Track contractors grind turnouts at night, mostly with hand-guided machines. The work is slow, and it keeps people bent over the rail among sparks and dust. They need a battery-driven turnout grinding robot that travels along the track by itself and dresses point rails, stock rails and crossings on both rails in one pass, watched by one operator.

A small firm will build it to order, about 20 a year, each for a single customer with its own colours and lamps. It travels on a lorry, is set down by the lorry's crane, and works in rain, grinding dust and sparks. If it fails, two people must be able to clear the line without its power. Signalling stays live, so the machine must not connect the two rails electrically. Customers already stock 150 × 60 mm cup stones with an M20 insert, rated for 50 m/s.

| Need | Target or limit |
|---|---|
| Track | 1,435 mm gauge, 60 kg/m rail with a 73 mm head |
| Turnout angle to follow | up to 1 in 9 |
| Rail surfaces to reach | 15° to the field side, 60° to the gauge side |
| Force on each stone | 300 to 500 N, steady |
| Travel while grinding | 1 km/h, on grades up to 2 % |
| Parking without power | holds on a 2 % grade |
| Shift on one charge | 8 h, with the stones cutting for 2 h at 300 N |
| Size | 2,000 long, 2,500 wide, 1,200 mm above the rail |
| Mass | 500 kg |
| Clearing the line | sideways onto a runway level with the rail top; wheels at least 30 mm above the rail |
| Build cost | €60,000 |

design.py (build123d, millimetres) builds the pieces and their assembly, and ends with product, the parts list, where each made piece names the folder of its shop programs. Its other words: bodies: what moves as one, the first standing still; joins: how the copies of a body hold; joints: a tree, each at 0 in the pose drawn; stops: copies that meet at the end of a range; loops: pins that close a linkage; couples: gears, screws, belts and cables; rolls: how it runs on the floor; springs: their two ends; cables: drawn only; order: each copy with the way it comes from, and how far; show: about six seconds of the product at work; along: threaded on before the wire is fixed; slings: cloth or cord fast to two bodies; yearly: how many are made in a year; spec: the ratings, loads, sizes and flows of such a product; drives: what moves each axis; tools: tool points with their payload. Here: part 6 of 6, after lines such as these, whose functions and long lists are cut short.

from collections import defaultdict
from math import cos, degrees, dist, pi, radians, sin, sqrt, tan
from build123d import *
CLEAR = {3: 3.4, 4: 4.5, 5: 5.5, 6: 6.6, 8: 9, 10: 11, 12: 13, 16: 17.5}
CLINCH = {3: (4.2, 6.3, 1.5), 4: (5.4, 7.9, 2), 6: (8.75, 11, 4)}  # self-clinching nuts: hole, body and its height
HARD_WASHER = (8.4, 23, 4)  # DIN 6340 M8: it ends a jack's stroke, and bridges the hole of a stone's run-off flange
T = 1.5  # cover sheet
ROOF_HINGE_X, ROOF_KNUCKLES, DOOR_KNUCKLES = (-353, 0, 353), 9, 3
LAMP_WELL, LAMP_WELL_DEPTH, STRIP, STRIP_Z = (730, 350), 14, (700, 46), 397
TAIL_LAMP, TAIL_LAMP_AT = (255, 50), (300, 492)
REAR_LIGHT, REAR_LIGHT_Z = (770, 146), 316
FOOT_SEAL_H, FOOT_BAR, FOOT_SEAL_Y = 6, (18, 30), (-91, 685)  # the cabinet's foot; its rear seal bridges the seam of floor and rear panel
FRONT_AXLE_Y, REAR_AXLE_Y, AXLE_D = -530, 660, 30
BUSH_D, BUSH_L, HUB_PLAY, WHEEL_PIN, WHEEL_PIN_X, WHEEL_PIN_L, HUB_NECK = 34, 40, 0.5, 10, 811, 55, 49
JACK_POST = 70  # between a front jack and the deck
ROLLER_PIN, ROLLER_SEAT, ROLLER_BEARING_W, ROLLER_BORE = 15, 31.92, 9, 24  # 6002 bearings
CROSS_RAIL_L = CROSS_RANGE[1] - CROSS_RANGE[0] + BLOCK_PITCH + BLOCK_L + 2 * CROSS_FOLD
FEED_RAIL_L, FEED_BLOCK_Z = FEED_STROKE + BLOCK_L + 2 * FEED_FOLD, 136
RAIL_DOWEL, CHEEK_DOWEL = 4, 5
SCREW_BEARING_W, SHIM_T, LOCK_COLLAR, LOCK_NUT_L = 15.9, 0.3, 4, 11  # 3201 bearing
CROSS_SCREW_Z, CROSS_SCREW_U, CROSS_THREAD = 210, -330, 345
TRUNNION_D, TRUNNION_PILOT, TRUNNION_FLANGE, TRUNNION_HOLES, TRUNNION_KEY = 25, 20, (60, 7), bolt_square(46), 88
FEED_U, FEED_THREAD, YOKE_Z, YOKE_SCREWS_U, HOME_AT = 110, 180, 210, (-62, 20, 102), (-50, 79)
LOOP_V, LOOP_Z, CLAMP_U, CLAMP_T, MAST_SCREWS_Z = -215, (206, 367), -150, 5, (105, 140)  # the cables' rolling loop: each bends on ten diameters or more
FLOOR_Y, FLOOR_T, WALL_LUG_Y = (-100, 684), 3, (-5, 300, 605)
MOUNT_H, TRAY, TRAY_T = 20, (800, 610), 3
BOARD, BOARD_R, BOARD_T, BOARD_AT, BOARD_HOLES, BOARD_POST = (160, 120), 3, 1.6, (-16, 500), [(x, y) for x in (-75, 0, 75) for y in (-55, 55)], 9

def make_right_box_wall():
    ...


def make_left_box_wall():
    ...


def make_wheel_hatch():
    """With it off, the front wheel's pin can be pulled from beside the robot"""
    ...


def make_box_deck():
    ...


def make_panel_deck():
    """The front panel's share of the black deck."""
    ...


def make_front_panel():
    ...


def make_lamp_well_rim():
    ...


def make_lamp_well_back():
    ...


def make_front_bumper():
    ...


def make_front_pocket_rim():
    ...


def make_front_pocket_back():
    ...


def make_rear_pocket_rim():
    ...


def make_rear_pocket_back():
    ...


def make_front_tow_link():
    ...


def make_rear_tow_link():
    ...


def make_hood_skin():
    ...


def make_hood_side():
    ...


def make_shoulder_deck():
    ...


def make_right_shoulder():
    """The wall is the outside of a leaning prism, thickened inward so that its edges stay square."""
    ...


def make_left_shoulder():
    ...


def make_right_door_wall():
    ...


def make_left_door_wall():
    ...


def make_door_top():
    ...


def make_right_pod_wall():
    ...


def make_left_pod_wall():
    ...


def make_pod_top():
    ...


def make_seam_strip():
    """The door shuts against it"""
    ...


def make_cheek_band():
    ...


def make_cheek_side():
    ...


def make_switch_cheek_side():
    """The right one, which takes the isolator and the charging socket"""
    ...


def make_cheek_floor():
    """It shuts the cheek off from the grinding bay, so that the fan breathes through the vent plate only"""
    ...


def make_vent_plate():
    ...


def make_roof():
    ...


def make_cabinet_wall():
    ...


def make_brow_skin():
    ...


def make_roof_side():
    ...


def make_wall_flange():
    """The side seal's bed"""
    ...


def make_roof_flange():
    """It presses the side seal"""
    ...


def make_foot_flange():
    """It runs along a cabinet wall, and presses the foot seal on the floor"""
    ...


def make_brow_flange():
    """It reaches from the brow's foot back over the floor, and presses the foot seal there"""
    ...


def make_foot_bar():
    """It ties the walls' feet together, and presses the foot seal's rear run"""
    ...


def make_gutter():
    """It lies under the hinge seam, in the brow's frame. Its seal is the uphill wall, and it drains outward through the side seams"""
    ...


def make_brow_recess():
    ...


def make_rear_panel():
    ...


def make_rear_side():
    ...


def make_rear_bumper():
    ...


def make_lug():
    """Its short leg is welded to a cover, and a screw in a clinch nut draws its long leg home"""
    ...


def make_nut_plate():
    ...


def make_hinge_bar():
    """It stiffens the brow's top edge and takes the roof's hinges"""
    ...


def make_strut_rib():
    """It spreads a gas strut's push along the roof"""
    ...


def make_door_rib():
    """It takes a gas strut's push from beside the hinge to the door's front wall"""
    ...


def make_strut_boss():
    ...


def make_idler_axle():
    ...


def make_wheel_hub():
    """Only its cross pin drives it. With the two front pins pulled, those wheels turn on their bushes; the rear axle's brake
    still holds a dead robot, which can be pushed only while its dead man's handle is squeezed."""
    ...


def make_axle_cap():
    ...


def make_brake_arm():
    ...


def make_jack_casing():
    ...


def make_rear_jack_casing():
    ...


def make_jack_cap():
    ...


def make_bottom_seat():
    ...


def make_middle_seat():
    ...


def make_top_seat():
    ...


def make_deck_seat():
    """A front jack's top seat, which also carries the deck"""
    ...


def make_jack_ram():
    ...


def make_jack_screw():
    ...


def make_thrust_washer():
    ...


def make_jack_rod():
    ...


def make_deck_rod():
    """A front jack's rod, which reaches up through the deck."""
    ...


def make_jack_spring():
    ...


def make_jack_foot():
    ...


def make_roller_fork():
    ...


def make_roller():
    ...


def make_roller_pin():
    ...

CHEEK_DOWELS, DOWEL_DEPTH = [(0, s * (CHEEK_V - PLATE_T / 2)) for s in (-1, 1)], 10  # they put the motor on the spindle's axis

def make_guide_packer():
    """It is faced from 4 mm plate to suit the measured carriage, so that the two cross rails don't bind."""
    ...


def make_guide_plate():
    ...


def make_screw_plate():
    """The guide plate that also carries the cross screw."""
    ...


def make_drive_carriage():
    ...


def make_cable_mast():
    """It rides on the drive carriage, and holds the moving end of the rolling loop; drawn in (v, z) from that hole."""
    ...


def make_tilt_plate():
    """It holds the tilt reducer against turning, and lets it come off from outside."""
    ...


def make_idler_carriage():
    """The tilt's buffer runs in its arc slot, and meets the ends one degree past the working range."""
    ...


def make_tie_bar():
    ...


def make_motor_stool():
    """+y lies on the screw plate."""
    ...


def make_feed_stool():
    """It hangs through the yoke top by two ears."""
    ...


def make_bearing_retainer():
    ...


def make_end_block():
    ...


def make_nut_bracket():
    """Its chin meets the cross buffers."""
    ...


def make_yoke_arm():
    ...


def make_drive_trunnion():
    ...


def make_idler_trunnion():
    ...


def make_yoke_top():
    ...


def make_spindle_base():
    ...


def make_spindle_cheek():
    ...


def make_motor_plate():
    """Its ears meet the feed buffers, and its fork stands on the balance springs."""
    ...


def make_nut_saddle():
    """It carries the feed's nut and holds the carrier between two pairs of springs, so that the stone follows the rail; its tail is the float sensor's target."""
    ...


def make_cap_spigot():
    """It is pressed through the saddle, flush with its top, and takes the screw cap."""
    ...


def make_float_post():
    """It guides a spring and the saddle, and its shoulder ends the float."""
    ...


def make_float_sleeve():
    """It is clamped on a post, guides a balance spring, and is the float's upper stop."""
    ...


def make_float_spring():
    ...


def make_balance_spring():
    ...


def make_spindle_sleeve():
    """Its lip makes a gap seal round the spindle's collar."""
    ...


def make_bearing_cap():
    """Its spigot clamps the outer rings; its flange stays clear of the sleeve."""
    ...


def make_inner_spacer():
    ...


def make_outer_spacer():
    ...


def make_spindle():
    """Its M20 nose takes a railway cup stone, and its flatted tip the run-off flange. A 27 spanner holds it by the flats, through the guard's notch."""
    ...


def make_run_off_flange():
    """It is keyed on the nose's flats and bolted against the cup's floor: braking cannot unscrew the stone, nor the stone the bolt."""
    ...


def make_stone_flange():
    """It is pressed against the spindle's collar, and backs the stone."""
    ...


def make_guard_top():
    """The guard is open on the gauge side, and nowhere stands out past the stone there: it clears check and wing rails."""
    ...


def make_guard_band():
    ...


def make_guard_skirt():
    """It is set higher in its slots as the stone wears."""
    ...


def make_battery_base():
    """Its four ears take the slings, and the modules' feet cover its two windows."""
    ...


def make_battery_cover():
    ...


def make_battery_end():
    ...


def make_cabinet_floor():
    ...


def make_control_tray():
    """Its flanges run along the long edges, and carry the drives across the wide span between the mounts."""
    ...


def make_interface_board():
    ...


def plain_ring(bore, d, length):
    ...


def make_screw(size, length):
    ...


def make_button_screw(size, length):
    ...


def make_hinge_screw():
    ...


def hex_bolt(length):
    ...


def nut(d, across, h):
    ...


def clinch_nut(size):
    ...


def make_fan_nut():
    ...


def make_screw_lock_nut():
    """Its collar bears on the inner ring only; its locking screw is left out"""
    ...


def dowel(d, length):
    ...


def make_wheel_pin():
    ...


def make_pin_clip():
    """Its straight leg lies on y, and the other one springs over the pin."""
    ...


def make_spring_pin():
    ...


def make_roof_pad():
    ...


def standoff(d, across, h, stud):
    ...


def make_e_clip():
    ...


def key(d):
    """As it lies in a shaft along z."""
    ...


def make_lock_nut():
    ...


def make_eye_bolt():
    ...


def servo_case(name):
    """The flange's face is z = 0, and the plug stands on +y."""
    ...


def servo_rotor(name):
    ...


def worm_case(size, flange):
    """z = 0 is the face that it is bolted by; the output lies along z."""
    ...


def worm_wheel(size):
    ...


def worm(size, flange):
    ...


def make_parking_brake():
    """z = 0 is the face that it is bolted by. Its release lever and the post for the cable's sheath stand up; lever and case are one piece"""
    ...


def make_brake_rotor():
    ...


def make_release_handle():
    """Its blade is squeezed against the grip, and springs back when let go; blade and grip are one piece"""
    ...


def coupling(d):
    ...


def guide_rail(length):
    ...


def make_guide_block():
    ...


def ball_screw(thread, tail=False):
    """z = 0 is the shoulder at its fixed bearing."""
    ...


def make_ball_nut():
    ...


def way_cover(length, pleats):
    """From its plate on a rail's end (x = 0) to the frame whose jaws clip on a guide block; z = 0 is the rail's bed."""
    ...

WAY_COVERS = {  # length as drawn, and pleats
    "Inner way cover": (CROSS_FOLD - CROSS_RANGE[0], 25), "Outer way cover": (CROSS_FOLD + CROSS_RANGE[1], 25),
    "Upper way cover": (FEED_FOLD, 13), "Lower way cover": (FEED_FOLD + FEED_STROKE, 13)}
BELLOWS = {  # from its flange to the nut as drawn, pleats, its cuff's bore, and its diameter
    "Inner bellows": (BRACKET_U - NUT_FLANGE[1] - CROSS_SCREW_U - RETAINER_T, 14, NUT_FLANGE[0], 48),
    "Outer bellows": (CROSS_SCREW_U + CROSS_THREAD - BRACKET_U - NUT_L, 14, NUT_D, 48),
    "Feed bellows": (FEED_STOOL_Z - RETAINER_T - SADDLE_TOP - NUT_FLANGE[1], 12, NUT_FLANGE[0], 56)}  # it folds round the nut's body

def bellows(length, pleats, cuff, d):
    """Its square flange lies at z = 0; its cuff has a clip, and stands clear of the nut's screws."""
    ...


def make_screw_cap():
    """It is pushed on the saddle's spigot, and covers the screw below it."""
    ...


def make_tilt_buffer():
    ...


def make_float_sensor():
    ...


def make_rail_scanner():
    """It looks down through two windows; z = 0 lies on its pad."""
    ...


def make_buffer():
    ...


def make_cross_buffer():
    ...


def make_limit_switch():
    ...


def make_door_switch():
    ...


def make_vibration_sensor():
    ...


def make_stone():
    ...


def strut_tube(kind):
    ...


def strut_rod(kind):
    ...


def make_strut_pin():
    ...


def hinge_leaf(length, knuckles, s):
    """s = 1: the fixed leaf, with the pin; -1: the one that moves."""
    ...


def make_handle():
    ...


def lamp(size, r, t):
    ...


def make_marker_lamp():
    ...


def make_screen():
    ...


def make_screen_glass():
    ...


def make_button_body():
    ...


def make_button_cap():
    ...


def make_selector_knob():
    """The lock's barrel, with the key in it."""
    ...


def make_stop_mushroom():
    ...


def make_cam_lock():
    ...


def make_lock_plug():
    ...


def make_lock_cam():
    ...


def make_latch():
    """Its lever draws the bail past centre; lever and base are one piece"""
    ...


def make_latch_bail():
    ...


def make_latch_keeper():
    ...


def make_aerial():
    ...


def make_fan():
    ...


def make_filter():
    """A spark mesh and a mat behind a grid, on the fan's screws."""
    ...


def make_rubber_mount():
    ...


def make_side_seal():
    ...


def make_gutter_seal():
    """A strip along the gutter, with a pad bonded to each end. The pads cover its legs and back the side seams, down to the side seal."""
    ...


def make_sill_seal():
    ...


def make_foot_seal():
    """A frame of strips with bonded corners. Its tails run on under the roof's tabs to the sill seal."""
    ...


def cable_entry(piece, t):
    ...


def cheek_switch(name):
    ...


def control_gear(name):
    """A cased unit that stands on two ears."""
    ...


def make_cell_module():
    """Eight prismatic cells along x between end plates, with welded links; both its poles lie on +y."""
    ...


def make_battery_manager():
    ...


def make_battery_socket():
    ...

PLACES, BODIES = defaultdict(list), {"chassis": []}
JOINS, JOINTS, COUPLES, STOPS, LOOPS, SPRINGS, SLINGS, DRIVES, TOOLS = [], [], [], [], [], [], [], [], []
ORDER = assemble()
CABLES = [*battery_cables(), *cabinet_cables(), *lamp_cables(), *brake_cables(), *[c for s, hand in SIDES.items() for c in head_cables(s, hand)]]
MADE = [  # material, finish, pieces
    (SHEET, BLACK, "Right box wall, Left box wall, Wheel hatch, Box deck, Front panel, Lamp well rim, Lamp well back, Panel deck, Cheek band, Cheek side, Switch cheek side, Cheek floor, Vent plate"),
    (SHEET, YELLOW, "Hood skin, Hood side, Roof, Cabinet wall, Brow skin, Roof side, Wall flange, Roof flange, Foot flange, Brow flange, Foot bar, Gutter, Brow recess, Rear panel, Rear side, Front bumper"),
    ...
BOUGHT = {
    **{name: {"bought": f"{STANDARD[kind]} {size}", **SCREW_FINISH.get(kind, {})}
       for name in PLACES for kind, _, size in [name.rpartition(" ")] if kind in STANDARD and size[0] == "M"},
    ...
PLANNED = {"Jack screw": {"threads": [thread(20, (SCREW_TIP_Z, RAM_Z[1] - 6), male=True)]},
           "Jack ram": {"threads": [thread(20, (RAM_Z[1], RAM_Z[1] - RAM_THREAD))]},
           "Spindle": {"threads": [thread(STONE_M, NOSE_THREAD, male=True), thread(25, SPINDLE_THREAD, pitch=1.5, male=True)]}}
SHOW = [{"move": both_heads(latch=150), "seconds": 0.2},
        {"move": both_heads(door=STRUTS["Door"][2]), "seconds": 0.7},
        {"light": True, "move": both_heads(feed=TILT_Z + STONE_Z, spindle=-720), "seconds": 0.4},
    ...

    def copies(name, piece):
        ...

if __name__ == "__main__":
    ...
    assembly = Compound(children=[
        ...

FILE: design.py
        *copies("Wheel hub", make_wheel_hub()),  # Wheel hub
        *copies("Wheel bush", plain_ring(AXLE_D + 0.06, BUSH_D, BUSH_L)),  # Wheel bush
        *copies("Axle cap", make_axle_cap()),  # Axle cap
        *copies("Wheel pin", make_wheel_pin()),  # Wheel pin
        *copies("Pin clip", make_pin_clip()),  # Pin clip
        *copies("Parking brake", make_parking_brake()),  # Parking brake
        *copies("Brake rotor", make_brake_rotor()),  # Brake rotor
        *copies("Brake arm", make_brake_arm()),  # Brake arm
        *copies("Idler axle", make_idler_axle()),  # Idler axle
        *copies("Jack ram", make_jack_ram()),  # Jack ram
        *copies("Jack foot", make_jack_foot()),  # Jack foot
        *copies("Bottom seat", make_bottom_seat()),  # Bottom seat
        *copies("Jack screw", make_jack_screw()),  # Jack screw
        *copies("Thrust washer", make_thrust_washer()),  # Thrust washer
        *copies("Middle seat", make_middle_seat()),  # Middle seat
        *copies("Jack clip", make_e_clip()),  # Jack clip
        *copies("Jack stop washer", plain_ring(*HARD_WASHER)),  # Jack stop washer
        *copies("Jack spring", make_jack_spring()),  # Jack spring
        *copies("Deck rod", make_deck_rod()),  # Deck rod
        *copies("Deck seat", make_deck_seat()),  # Deck seat
        *copies("Jack casing", make_jack_casing()),  # Jack casing
        *copies("Roller fork", make_roller_fork()),  # Roller fork
        *copies("Roller", make_roller()),  # Roller
        *copies("Roller pin", make_roller_pin()),  # Roller pin
        *copies("Bearing 6002 outer", plain_ring(21, 32, ROLLER_BEARING_W)),  # Bearing 6002 outer
        *copies("Bearing 6002 inner", plain_ring(ROLLER_PIN, 20.4, ROLLER_BEARING_W)),  # Bearing 6002 inner
        *copies("Roller bolt", hex_bolt(16)),  # Roller bolt
        *copies("Jack rod", make_jack_rod()),  # Jack rod
        *copies("Top seat", make_top_seat()),  # Top seat
        *copies("Rear jack casing", make_rear_jack_casing()),  # Rear jack casing
        *copies("Jack cap", make_jack_cap()),  # Jack cap
        *copies("Screw plate", make_screw_plate()),  # Screw plate
        *copies("Guide dowel", dowel(RAIL_DOWEL, 28)),  # Guide dowel
        *copies("Cross rail", guide_rail(CROSS_RAIL_L)),  # Cross rail
        *copies("Nut bracket", make_nut_bracket()),  # Nut bracket
        *copies("Cross screw", ball_screw(CROSS_THREAD, tail=True)),  # Cross screw
        *copies("Cross nut", make_ball_nut()),  # Cross nut
        *copies("Motor stool", make_motor_stool()),  # Motor stool
        *copies("Bearing shim", plain_ring(22, 31.9, SHIM_T)),  # Bearing shim
        *copies("Bearing 3201 outer", plain_ring(18.6, 32, SCREW_BEARING_W)),  # Bearing 3201 outer
        *copies("Bearing 3201 inner", plain_ring(12, 18, SCREW_BEARING_W)),  # Bearing 3201 inner
        *copies("Bearing retainer", make_bearing_retainer()),  # Bearing retainer
        *copies("Screw lock nut", make_screw_lock_nut()),  # Screw lock nut
        *copies("Screw coupling", coupling(32)),  # Screw coupling
        *copies("Cross servo", servo_case("Cross servo")),  # Cross servo
        *copies("Cross servo rotor", servo_rotor("Cross servo")),  # Cross servo rotor
        *copies("Bearing 6000 outer", plain_ring(15.7, 26, 8)),  # Bearing 6000 outer
        *copies("Bearing 6000 inner", plain_ring(10, 15.1, 8)),  # Bearing 6000 inner
        *copies("End block", make_end_block()),  # End block
        *copies("Inner bellows", bellows(*BELLOWS["Inner bellows"])),  # Inner bellows
        *copies("Outer bellows", bellows(*BELLOWS["Outer bellows"])),  # Outer bellows
        *copies("Limit switch", make_limit_switch()),  # Limit switch
        *copies("Switch nut", nut(8, 13, 4)),  # Switch nut
        *copies("Buffer", make_buffer()),  # Buffer
        *copies("Cross buffer", make_cross_buffer()),  # Cross buffer
        *copies("Guide packer", make_guide_packer()),  # Guide packer
        *copies("Guide plate", make_guide_plate()),  # Guide plate
        *copies("Spindle base", make_spindle_base()),  # Spindle base
        *copies("Spindle sleeve", make_spindle_sleeve()),  # Spindle sleeve
        *copies("Spindle", make_spindle()),  # Spindle
        *copies("Bearing 7205 outer", plain_ring(34.2, 52, 15)),  # Bearing 7205 outer
        *copies("Bearing 7205 inner", plain_ring(25, 33.6, 15)),  # Bearing 7205 inner
        *copies("Inner spacer", make_inner_spacer()),  # Inner spacer
        *copies("Outer spacer", make_outer_spacer()),  # Outer spacer
        *copies("Spindle lock nut", make_lock_nut()),  # Spindle lock nut
        *copies("Bearing cap", make_bearing_cap()),  # Bearing cap
        *copies("Vibration sensor", make_vibration_sensor()),  # Vibration sensor
        *copies("Spindle coupling", coupling(45)),  # Spindle coupling
        *copies("Spindle cheek", make_spindle_cheek()),  # Spindle cheek
        *copies("Cheek dowel", dowel(CHEEK_DOWEL, 2 * DOWEL_DEPTH)),  # Cheek dowel
        *copies("Guide block", make_guide_block()),  # Guide block
        *copies("Float post", make_float_post()),  # Float post
        *copies("Float spring", make_float_spring()),  # Float spring
        *copies("Nut saddle", make_nut_saddle()),  # Nut saddle
        *copies("Cap spigot", make_cap_spigot()),  # Cap spigot
        *copies("Float sleeve", make_float_sleeve()),  # Float sleeve
        *copies("Balance spring", make_balance_spring()),  # Balance spring
        *copies("Motor plate", make_motor_plate()),  # Motor plate
        *copies("Float sensor", make_float_sensor()),  # Float sensor
        *copies("Sensor nut", nut(18, 24, 4)),  # Sensor nut
        *copies("Yoke arm", make_yoke_arm()),  # Yoke arm
        *copies("Idler trunnion", make_idler_trunnion()),  # Idler trunnion
        *copies("Spring pin", make_spring_pin()),  # Spring pin
        *copies("Tilt buffer", make_tilt_buffer()),  # Tilt buffer
        *copies("Feed rail", guide_rail(FEED_RAIL_L)),  # Feed rail
        *copies("Upper way cover", way_cover(*WAY_COVERS["Upper way cover"])),  # Upper way cover
        *copies("Lower way cover", way_cover(*WAY_COVERS["Lower way cover"])),  # Lower way cover
        *copies("Drive trunnion", make_drive_trunnion()),  # Drive trunnion
        *copies("Feed screw", ball_screw(FEED_THREAD)),  # Feed screw
        *copies("Feed nut", make_ball_nut()),  # Feed nut
        *copies("Yoke top", make_yoke_top()),  # Yoke top
        *copies("Feed stool", make_feed_stool()),  # Feed stool
        *copies("Feed bellows", bellows(*BELLOWS["Feed bellows"])),  # Feed bellows
        *copies("Screw cap", make_screw_cap()),  # Screw cap
        *copies("Feed servo", servo_case("Feed servo")),  # Feed servo
        *copies("Feed servo rotor", servo_rotor("Feed servo")),  # Feed servo rotor
        *copies("Spindle motor", servo_case("Spindle motor")),  # Spindle motor
        *copies("Spindle motor rotor", servo_rotor("Spindle motor")),  # Spindle motor rotor
        *copies("Guard top", make_guard_top()),  # Guard top
        *copies("Guard band", make_guard_band()),  # Guard band
        *copies("Guard skirt", make_guard_skirt()),  # Guard skirt
        *copies("Skirt washer", plain_ring(5.3, 10, 1)),  # Skirt washer
        *copies("Stone", make_stone()),  # Stone
        *copies("Stone flange", make_stone_flange()),  # Stone flange
        *copies("Run-off flange", make_run_off_flange()),  # Run-off flange
        *copies("Stone washer", plain_ring(*HARD_WASHER)),  # Stone washer
        *copies("Stone bolt", hex_bolt(20)),  # Stone bolt
        *copies("Idler carriage", make_idler_carriage()),  # Idler carriage
        *copies("Bearing 6205 outer", plain_ring(34.2, 52, 15)),  # Bearing 6205 outer
        *copies("Bearing 6205 inner", plain_ring(25, 33.6, 15)),  # Bearing 6205 inner
        *copies("Drive carriage", make_drive_carriage()),  # Drive carriage
        *copies("Tie bar", make_tie_bar()),  # Tie bar
        *copies("Trunnion key", key(TRUNNION_D)),  # Trunnion key
        *copies("Worm box 50", worm_case(50, 60)),  # Worm box 50
        *copies("Worm wheel 50", worm_wheel(50)),  # Worm wheel 50
        *copies("Worm shaft 50", worm(50, 60)),  # Worm shaft 50
        *copies("Tilt servo", servo_case("Tilt servo")),  # Tilt servo
        *copies("Tilt servo rotor", servo_rotor("Tilt servo")),  # Tilt servo rotor
        *copies("Tilt plate", make_tilt_plate()),  # Tilt plate
        *copies("Cable mast", make_cable_mast()),  # Cable mast
        *copies("Loop entry", cable_entry("Loop entry", CLAMP_T)),  # Loop entry
        *copies("Inner way cover", way_cover(*WAY_COVERS["Inner way cover"])),  # Inner way cover
        *copies("Outer way cover", way_cover(*WAY_COVERS["Outer way cover"])),  # Outer way cover
        *copies("Rail scanner", make_rail_scanner()),  # Rail scanner
        *copies("Cabinet floor", make_cabinet_floor()),  # Cabinet floor
        *copies("Cable entry", cable_entry("Cable entry", FLOOR_T)),  # Cable entry
        *copies("Front entry", cable_entry("Front entry", FLOOR_T)),  # Front entry
        *copies("Rear entry", cable_entry("Rear entry", FLOOR_T)),  # Rear entry
        *copies("Rubber mount", make_rubber_mount()),  # Rubber mount
        *copies("Release handle", make_release_handle()),  # Release handle
        *copies("Control tray", make_control_tray()),  # Control tray
        *copies("Clinch nut M4", clinch_nut(4)),  # Clinch nut M4
        *copies("Board post", plain_ring(3, CLINCH[3][0], BOARD_POST + TRAY_T)),  # Board post
        *copies("Servo drive", control_gear("Servo drive")),  # Servo drive
        *copies("Spindle drive", control_gear("Spindle drive")),  # Spindle drive
        *copies("Controller", control_gear("Controller")),  # Controller
        *copies("Safety relay", control_gear("Safety relay")),  # Safety relay
        *copies("Converter", control_gear("Converter")),  # Converter
        *copies("Radio receiver", control_gear("Radio receiver")),  # Radio receiver
        *copies("Contactor", control_gear("Contactor")),  # Contactor
        *copies("Main fuse", control_gear("Main fuse")),  # Main fuse
        *copies("Isolator", cheek_switch("Isolator")),  # Isolator
        *copies("Bus block", control_gear("Bus block")),  # Bus block
        *copies("Control fuse", control_gear("Control fuse")),  # Control fuse
        *copies("Charge fuse", control_gear("Charge fuse")),  # Charge fuse
        *copies("Charge socket", cheek_switch("Charge socket")),  # Charge socket
        *copies("Interface board", make_interface_board()),  # Interface board
        *copies("Battery base", make_battery_base()),  # Battery base
        *copies("Cell module", make_cell_module()),  # Cell module
        *copies("Battery manager", make_battery_manager()),  # Battery manager
        *copies("Battery cover", make_battery_cover()),  # Battery cover
        *copies("Battery end", make_battery_end()),  # Battery end
        *copies("Battery socket", make_battery_socket()),  # Battery socket
        *copies("Deck post", standoff(6, 10, JACK_POST, 8)),  # Deck post
        *copies("Right box wall", make_right_box_wall()),  # Right box wall
        *copies("Left box wall", make_left_box_wall()),  # Left box wall
        *copies("Wheel hatch", make_wheel_hatch()),  # Wheel hatch
        *copies("Box deck", make_box_deck()),  # Box deck
        *copies("Lug", make_lug()),  # Lug
        *copies("Clinch nut M6", clinch_nut(6)),  # Clinch nut M6
        *copies("Lifting eye", make_eye_bolt()),  # Lifting eye
        *copies("Front panel", make_front_panel()),  # Front panel
        *copies("Lamp well rim", make_lamp_well_rim()),  # Lamp well rim
        *copies("Lamp well back", make_lamp_well_back()),  # Lamp well back
        *copies("Front pocket rim", make_front_pocket_rim()),  # Front pocket rim
        *copies("Front pocket back", make_front_pocket_back()),  # Front pocket back
        *copies("Front tow link", make_front_tow_link()),  # Front tow link
        *copies("Front bumper", make_front_bumper()),  # Front bumper
        *copies("Panel deck", make_panel_deck()),  # Panel deck
        *copies("Light strip", lamp(STRIP, STRIP[1] / 2, 10)),  # Light strip
        *copies("Handle", make_handle()),  # Handle
        *copies("Shoulder deck", make_shoulder_deck()),  # Shoulder deck
        *copies("Right shoulder", make_right_shoulder()),  # Right shoulder
        *copies("Left shoulder", make_left_shoulder()),  # Left shoulder
        *copies("Hood skin", make_hood_skin()),  # Hood skin
        *copies("Hood side", make_hood_side()),  # Hood side
        *copies("Rear panel", make_rear_panel()),  # Rear panel
        *copies("Rear side", make_rear_side()),  # Rear side
        *copies("Rear pocket rim", make_rear_pocket_rim()),  # Rear pocket rim
        *copies("Rear pocket back", make_rear_pocket_back()),  # Rear pocket back
        *copies("Rear tow link", make_rear_tow_link()),  # Rear tow link
        *copies("Rear bumper", make_rear_bumper()),  # Rear bumper
        *copies("Rear light", lamp(REAR_LIGHT, 4, 6)),  # Rear light
        *copies("Tail lamp", lamp(TAIL_LAMP, 8, 6)),  # Tail lamp
        *copies("Sill seal", make_sill_seal()),  # Sill seal
        *copies("Door switch", make_door_switch()),  # Door switch
        *copies("Right pod wall", make_right_pod_wall()),  # Right pod wall
        *copies("Seam strip", make_seam_strip()),  # Seam strip
        *copies("Pod top", make_pod_top()),  # Pod top
        *copies("Marker lamp", make_marker_lamp()),  # Marker lamp
        *copies("Left pod wall", make_left_pod_wall()),  # Left pod wall
        *copies("Brow skin", make_brow_skin()),  # Brow skin
        *copies("Brow recess", make_brow_recess()),  # Brow recess
        *copies("Hinge bar", make_hinge_bar()),  # Hinge bar
        *copies("Gutter", make_gutter()),  # Gutter
        *copies("Gutter seal", make_gutter_seal()),  # Gutter seal
        *copies("Brow flange", make_brow_flange()),  # Brow flange
        *copies("Cabinet wall", make_cabinet_wall()),  # Cabinet wall
        *copies("Strut boss", make_strut_boss()),  # Strut boss
        *copies("Foot flange", make_foot_flange()),  # Foot flange
        *copies("Foot spacer", plain_ring(CLEAR[6], 14, FOOT_SEAL_H + T)),  # Foot spacer
        *copies("Foot bar", make_foot_bar()),  # Foot bar
        *copies("Foot seal", make_foot_seal()),  # Foot seal
        *copies("Wall flange", make_wall_flange()),  # Wall flange
        *copies("Side seal", make_side_seal()),  # Side seal
        *copies("Switch entry", cable_entry("Switch entry", T)),  # Switch entry
        *copies("Aerial entry", cable_entry("Aerial entry", T)),  # Aerial entry
        *copies("Fan", make_fan()),  # Fan
        *copies("Filter", make_filter()),  # Filter
        *copies("Fan nut", make_fan_nut()),  # Fan nut
        *copies("Emergency stop", make_button_body()),  # Emergency stop
        *copies("Stop mushroom", make_stop_mushroom()),  # Stop mushroom
        *copies("Button nut", nut(22, 26, 4)),  # Button nut
        *copies("Roof strut", strut_tube("Roof")),  # Roof strut
        *copies("Roof strut rod", strut_rod("Roof")),  # Roof strut rod
        *copies("Strut pin", make_strut_pin()),  # Strut pin
        *copies("Roof", make_roof()),  # Roof
        *copies("Nut plate", make_nut_plate()),  # Nut plate
        *copies("Roof side", make_roof_side()),  # Roof side
        *copies("Roof flange", make_roof_flange()),  # Roof flange
        *copies("Strut rib", make_strut_rib()),  # Strut rib
        *copies("Roof pad", make_roof_pad()),  # Roof pad
        *copies("Screen", make_screen()),  # Screen
        *copies("Screen glass", make_screen_glass()),  # Screen glass
        *copies("Selector switch", make_button_body()),  # Selector switch
        *copies("Selector knob", make_selector_knob()),  # Selector knob
        *copies("Push button", make_button_body()),  # Push button
        *copies("Red cap", make_button_cap()),  # Red cap
        *copies("Green cap", make_button_cap()),  # Green cap
        *copies("Cam lock", make_cam_lock()),  # Cam lock
        *copies("Lock plug", make_lock_plug()),  # Lock plug
        *copies("Lock nut", nut(19, 22, 4)),  # Lock nut
        *copies("Lock cam", make_lock_cam()),  # Lock cam
        *copies("Roof hinge", hinge_leaf(50, ROOF_KNUCKLES, 1)),  # Roof hinge
        *copies("Roof hinge leaf", hinge_leaf(50, ROOF_KNUCKLES, -1)),  # Roof hinge leaf
        *copies("Hinge screw", make_hinge_screw()),  # Hinge screw
        *copies("Cheek band", make_cheek_band()),  # Cheek band
        *copies("Cheek floor", make_cheek_floor()),  # Cheek floor
        *copies("Switch cheek side", make_switch_cheek_side()),  # Switch cheek side
        *copies("Cheek side", make_cheek_side()),  # Cheek side
        *copies("Vent plate", make_vent_plate()),  # Vent plate
        *copies("Aerial", make_aerial()),  # Aerial
        *copies("Door strut", strut_tube("Door")),  # Door strut
        *copies("Door strut rod", strut_rod("Door")),  # Door strut rod
        *copies("Right door wall", make_right_door_wall()),  # Right door wall
        *copies("Door top", make_door_top()),  # Door top
        *copies("Door rib", make_door_rib()),  # Door rib
        *copies("Latch keeper", make_latch_keeper()),  # Latch keeper
        *copies("Door hinge", hinge_leaf(70, DOOR_KNUCKLES, 1)),  # Door hinge
        *copies("Door hinge leaf", hinge_leaf(70, DOOR_KNUCKLES, -1)),  # Door hinge leaf
        *copies("Latch", make_latch()),  # Latch
        *copies("Latch bail", make_latch_bail()),  # Latch bail
        *copies("Left door wall", make_left_door_wall()),  # Left door wall
        *copies("Black screw M6x8", make_screw(6, 8)),  # Black screw M6x8
        *copies("Black screw M6x16", make_screw(6, 16)),  # Black screw M6x16
        *copies("Button screw M6x12", make_button_screw(6, 12)),  # Button screw M6x12
        *copies("Screw M3x6", make_screw(3, 6)),  # Screw M3x6

        *copies("Screw M3x12", make_screw(3, 12)),  # Screw M3x12
        *copies("Screw M4x6", make_screw(4, 6)),  # Screw M4x6
        *copies("Screw M4x8", make_screw(4, 8)),  # Screw M4x8
        *copies("Screw M4x10", make_screw(4, 10)),  # Screw M4x10
        *copies("Screw M4x12", make_screw(4, 12)),  # Screw M4x12
        *copies("Screw M4x20", make_screw(4, 20)),  # Screw M4x20
        *copies("Screw M4x60", make_screw(4, 60)),  # Screw M4x60
        *copies("Screw M5x8", make_screw(5, 8)),  # Screw M5x8
        *copies("Screw M5x10", make_screw(5, 10)),  # Screw M5x10
        *copies("Screw M5x12", make_screw(5, 12)),  # Screw M5x12
        *copies("Screw M5x16", make_screw(5, 16)),  # Screw M5x16
        *copies("Screw M5x20", make_screw(5, 20)),  # Screw M5x20
        *copies("Screw M5x25", make_screw(5, 25)),  # Screw M5x25
        *copies("Screw M6x10", make_screw(6, 10)),  # Screw M6x10
        *copies("Screw M6x12", make_screw(6, 12)),  # Screw M6x12
        *copies("Screw M6x16", make_screw(6, 16)),  # Screw M6x16
        *copies("Screw M6x20", make_screw(6, 20)),  # Screw M6x20
        *copies("Screw M6x25", make_screw(6, 25)),  # Screw M6x25
        *copies("Screw M6x30", make_screw(6, 30)),  # Screw M6x30
        *copies("Screw M6x40", make_screw(6, 40)),  # Screw M6x40
        *copies("Screw M6x50", make_screw(6, 50)),  # Screw M6x50
        *copies("Screw M8x16", make_screw(8, 16)),  # Screw M8x16
        *copies("Screw M8x20", make_screw(8, 20)),  # Screw M8x20
        *copies("Screw M8x25", make_screw(8, 25)),  # Screw M8x25
        *copies("Screw M8x30", make_screw(8, 30)),  # Screw M8x30
        *copies("Screw M8x35", make_screw(8, 35)),  # Screw M8x35
        *copies("Screw M8x70", make_screw(8, 70)),  # Screw M8x70
        *copies("Screw M10x16", make_screw(10, 16)),  # Screw M10x16
        *copies("Screw M10x20", make_screw(10, 20)),  # Screw M10x20
        *copies("Screw M10x25", make_screw(10, 25)),  # Screw M10x25
        *copies("Screw M10x35", make_screw(10, 35)),  # Screw M10x35
        *copies("Screw M10x45", make_screw(10, 45)),  # Screw M10x45
    ])

product = {
    "name": "Two-way turnout grinding robot",
    "yearly": 20,
    "pieces": {**{name: {"folder": name.lower().replace(" ", "_").replace("-", "_"), "material": material, "finish": finish, **PLANNED.get(name, {})}
                  for material, finish, names in MADE for name in names.split(", ")}, **BOUGHT},
    "bodies": BODIES, "joins": JOINS, "joints": JOINTS, "stops": STOPS, "loops": LOOPS, "couples": COUPLES, "springs": SPRINGS, "slings": SLINGS,
    "drives": DRIVES, "tools": TOOLS, "order": ORDER, "show": SHOW,
    # Supply rails
    #   51.2 V, 300 A: two 8S LiFePO4 modules (304 Ah, 15.6 kWh) > battery manager > socket > 300 A fuse > isolator > contactor > bus block; red and blue 70 mm2.
    #     All motors together take 238 A at their ratings, and 543 A at their peaks, which this path bears for 10 s. No metal carries current, and there is no mains on board.
    #     A charge lasts a shift of 8 hours, of which the stones cut for about 2 at 300 N: 194 Ah for the spindles, 18 for the 24 V rail and 32 for travel,
    #     slides and brakes make 244 of the 274 Ah that may be drawn.
    #   charging, 50 A: contactor's inlet > 63 A charge fuse > socket on the right cheek, above the isolator, which switches it off too; 10 mm2.
    #   24 V, 14 A: contactor's inlet > 10 A control fuse > converter > interface board; black 1.5 mm2. The board has a plug-in fuse for each of its nine branches:
    #     stop circuit with the contactor's coil (5 A); PLC, sensors, touch panel, front light, rear lamps (2 A each); radio receiver, markers, fan (1 A each).
    # Motors; each orange cable holds power, brake and encoder cores, and the brakes hold when it is dead
    #   travel, 750 W, 20 A, 55 A peak: servo drive 4, 9 mm cable through the front entry.
    #   parking brake on the rear axle, 24 V 45 W: the brake output of servo drive 4, 5 mm cable through the rear entry. A dead robot is pushed with the two front
    #     wheel pins out and the release handle under the roof held; when the handle is let go, this brake closes.
    #   cross and tilt, 400 W, 11 A, 33 A peak: servo drives 3 and 2 (left), 5 and 6 (right), 9 and 8 mm cables through the side entries.
    #   feed, 200 W, 6 A, 18 A peak: servo drives 1 (left) and 7 (right), 9 mm cables through the side entries. Without power, the screw cap is pulled off and
    #     a hexagon key in the screw's foot winds the stone up against the holding brake, 4 mm a turn.
    #   spindles, 3500 W, 81 A from the bus (66 A a phase), 160 A peak: spindle drives 1 (left) and 2 (right); three screened 9 mm single cores of 10 mm2,
    #     and an 8 mm cable for brake and encoder.
    # Signals; violet cables carry the bus, and from drive to drive also safe torque off and safe limited speed
    #   four cross and four tilt limit switches, two feed home switches, two float and two vibration sensors, four buttons and the safety relay's state: PLC inputs, grey cables.
    #     The scanners tell the cross slides where the rails lie; the feeds hold the float springs at the force that is asked for.
    #   two stop buttons and two door switches (yellow cables), the key switch and the radio's stop and enabling channels: safety relay. It gives the drives
    #     one second to lift and brake the stones, then drops safe torque off and the contactor.
    #   two rail scanners, battery manager, radio receiver and touch panel: PLC, by bus. Aerial: radio receiver, 3 mm coaxial.
    #   front light, rear light and tail lamps, markers, fan: channels 1 to 4 of the interface board, switched by PLC outputs. The fan blows in through
    #     the left filter and the air leaves through the right one, so that the cabinet stands above the pressure outside.
    "cables": CABLES,
    "rolls": {"along": [0, -1, 0], "driven_by": "front axle",
              "wheels": [["front axle", "Tyre-1"], ["front axle", "Tyre-2"], ["rear axle", "Tyre-3"], ["rear axle", "Tyre-4"]]},
    "spec": {"grams": 500000, "size": [2205, 1715, None], "volts": 51.2, "run_hours": 8}}
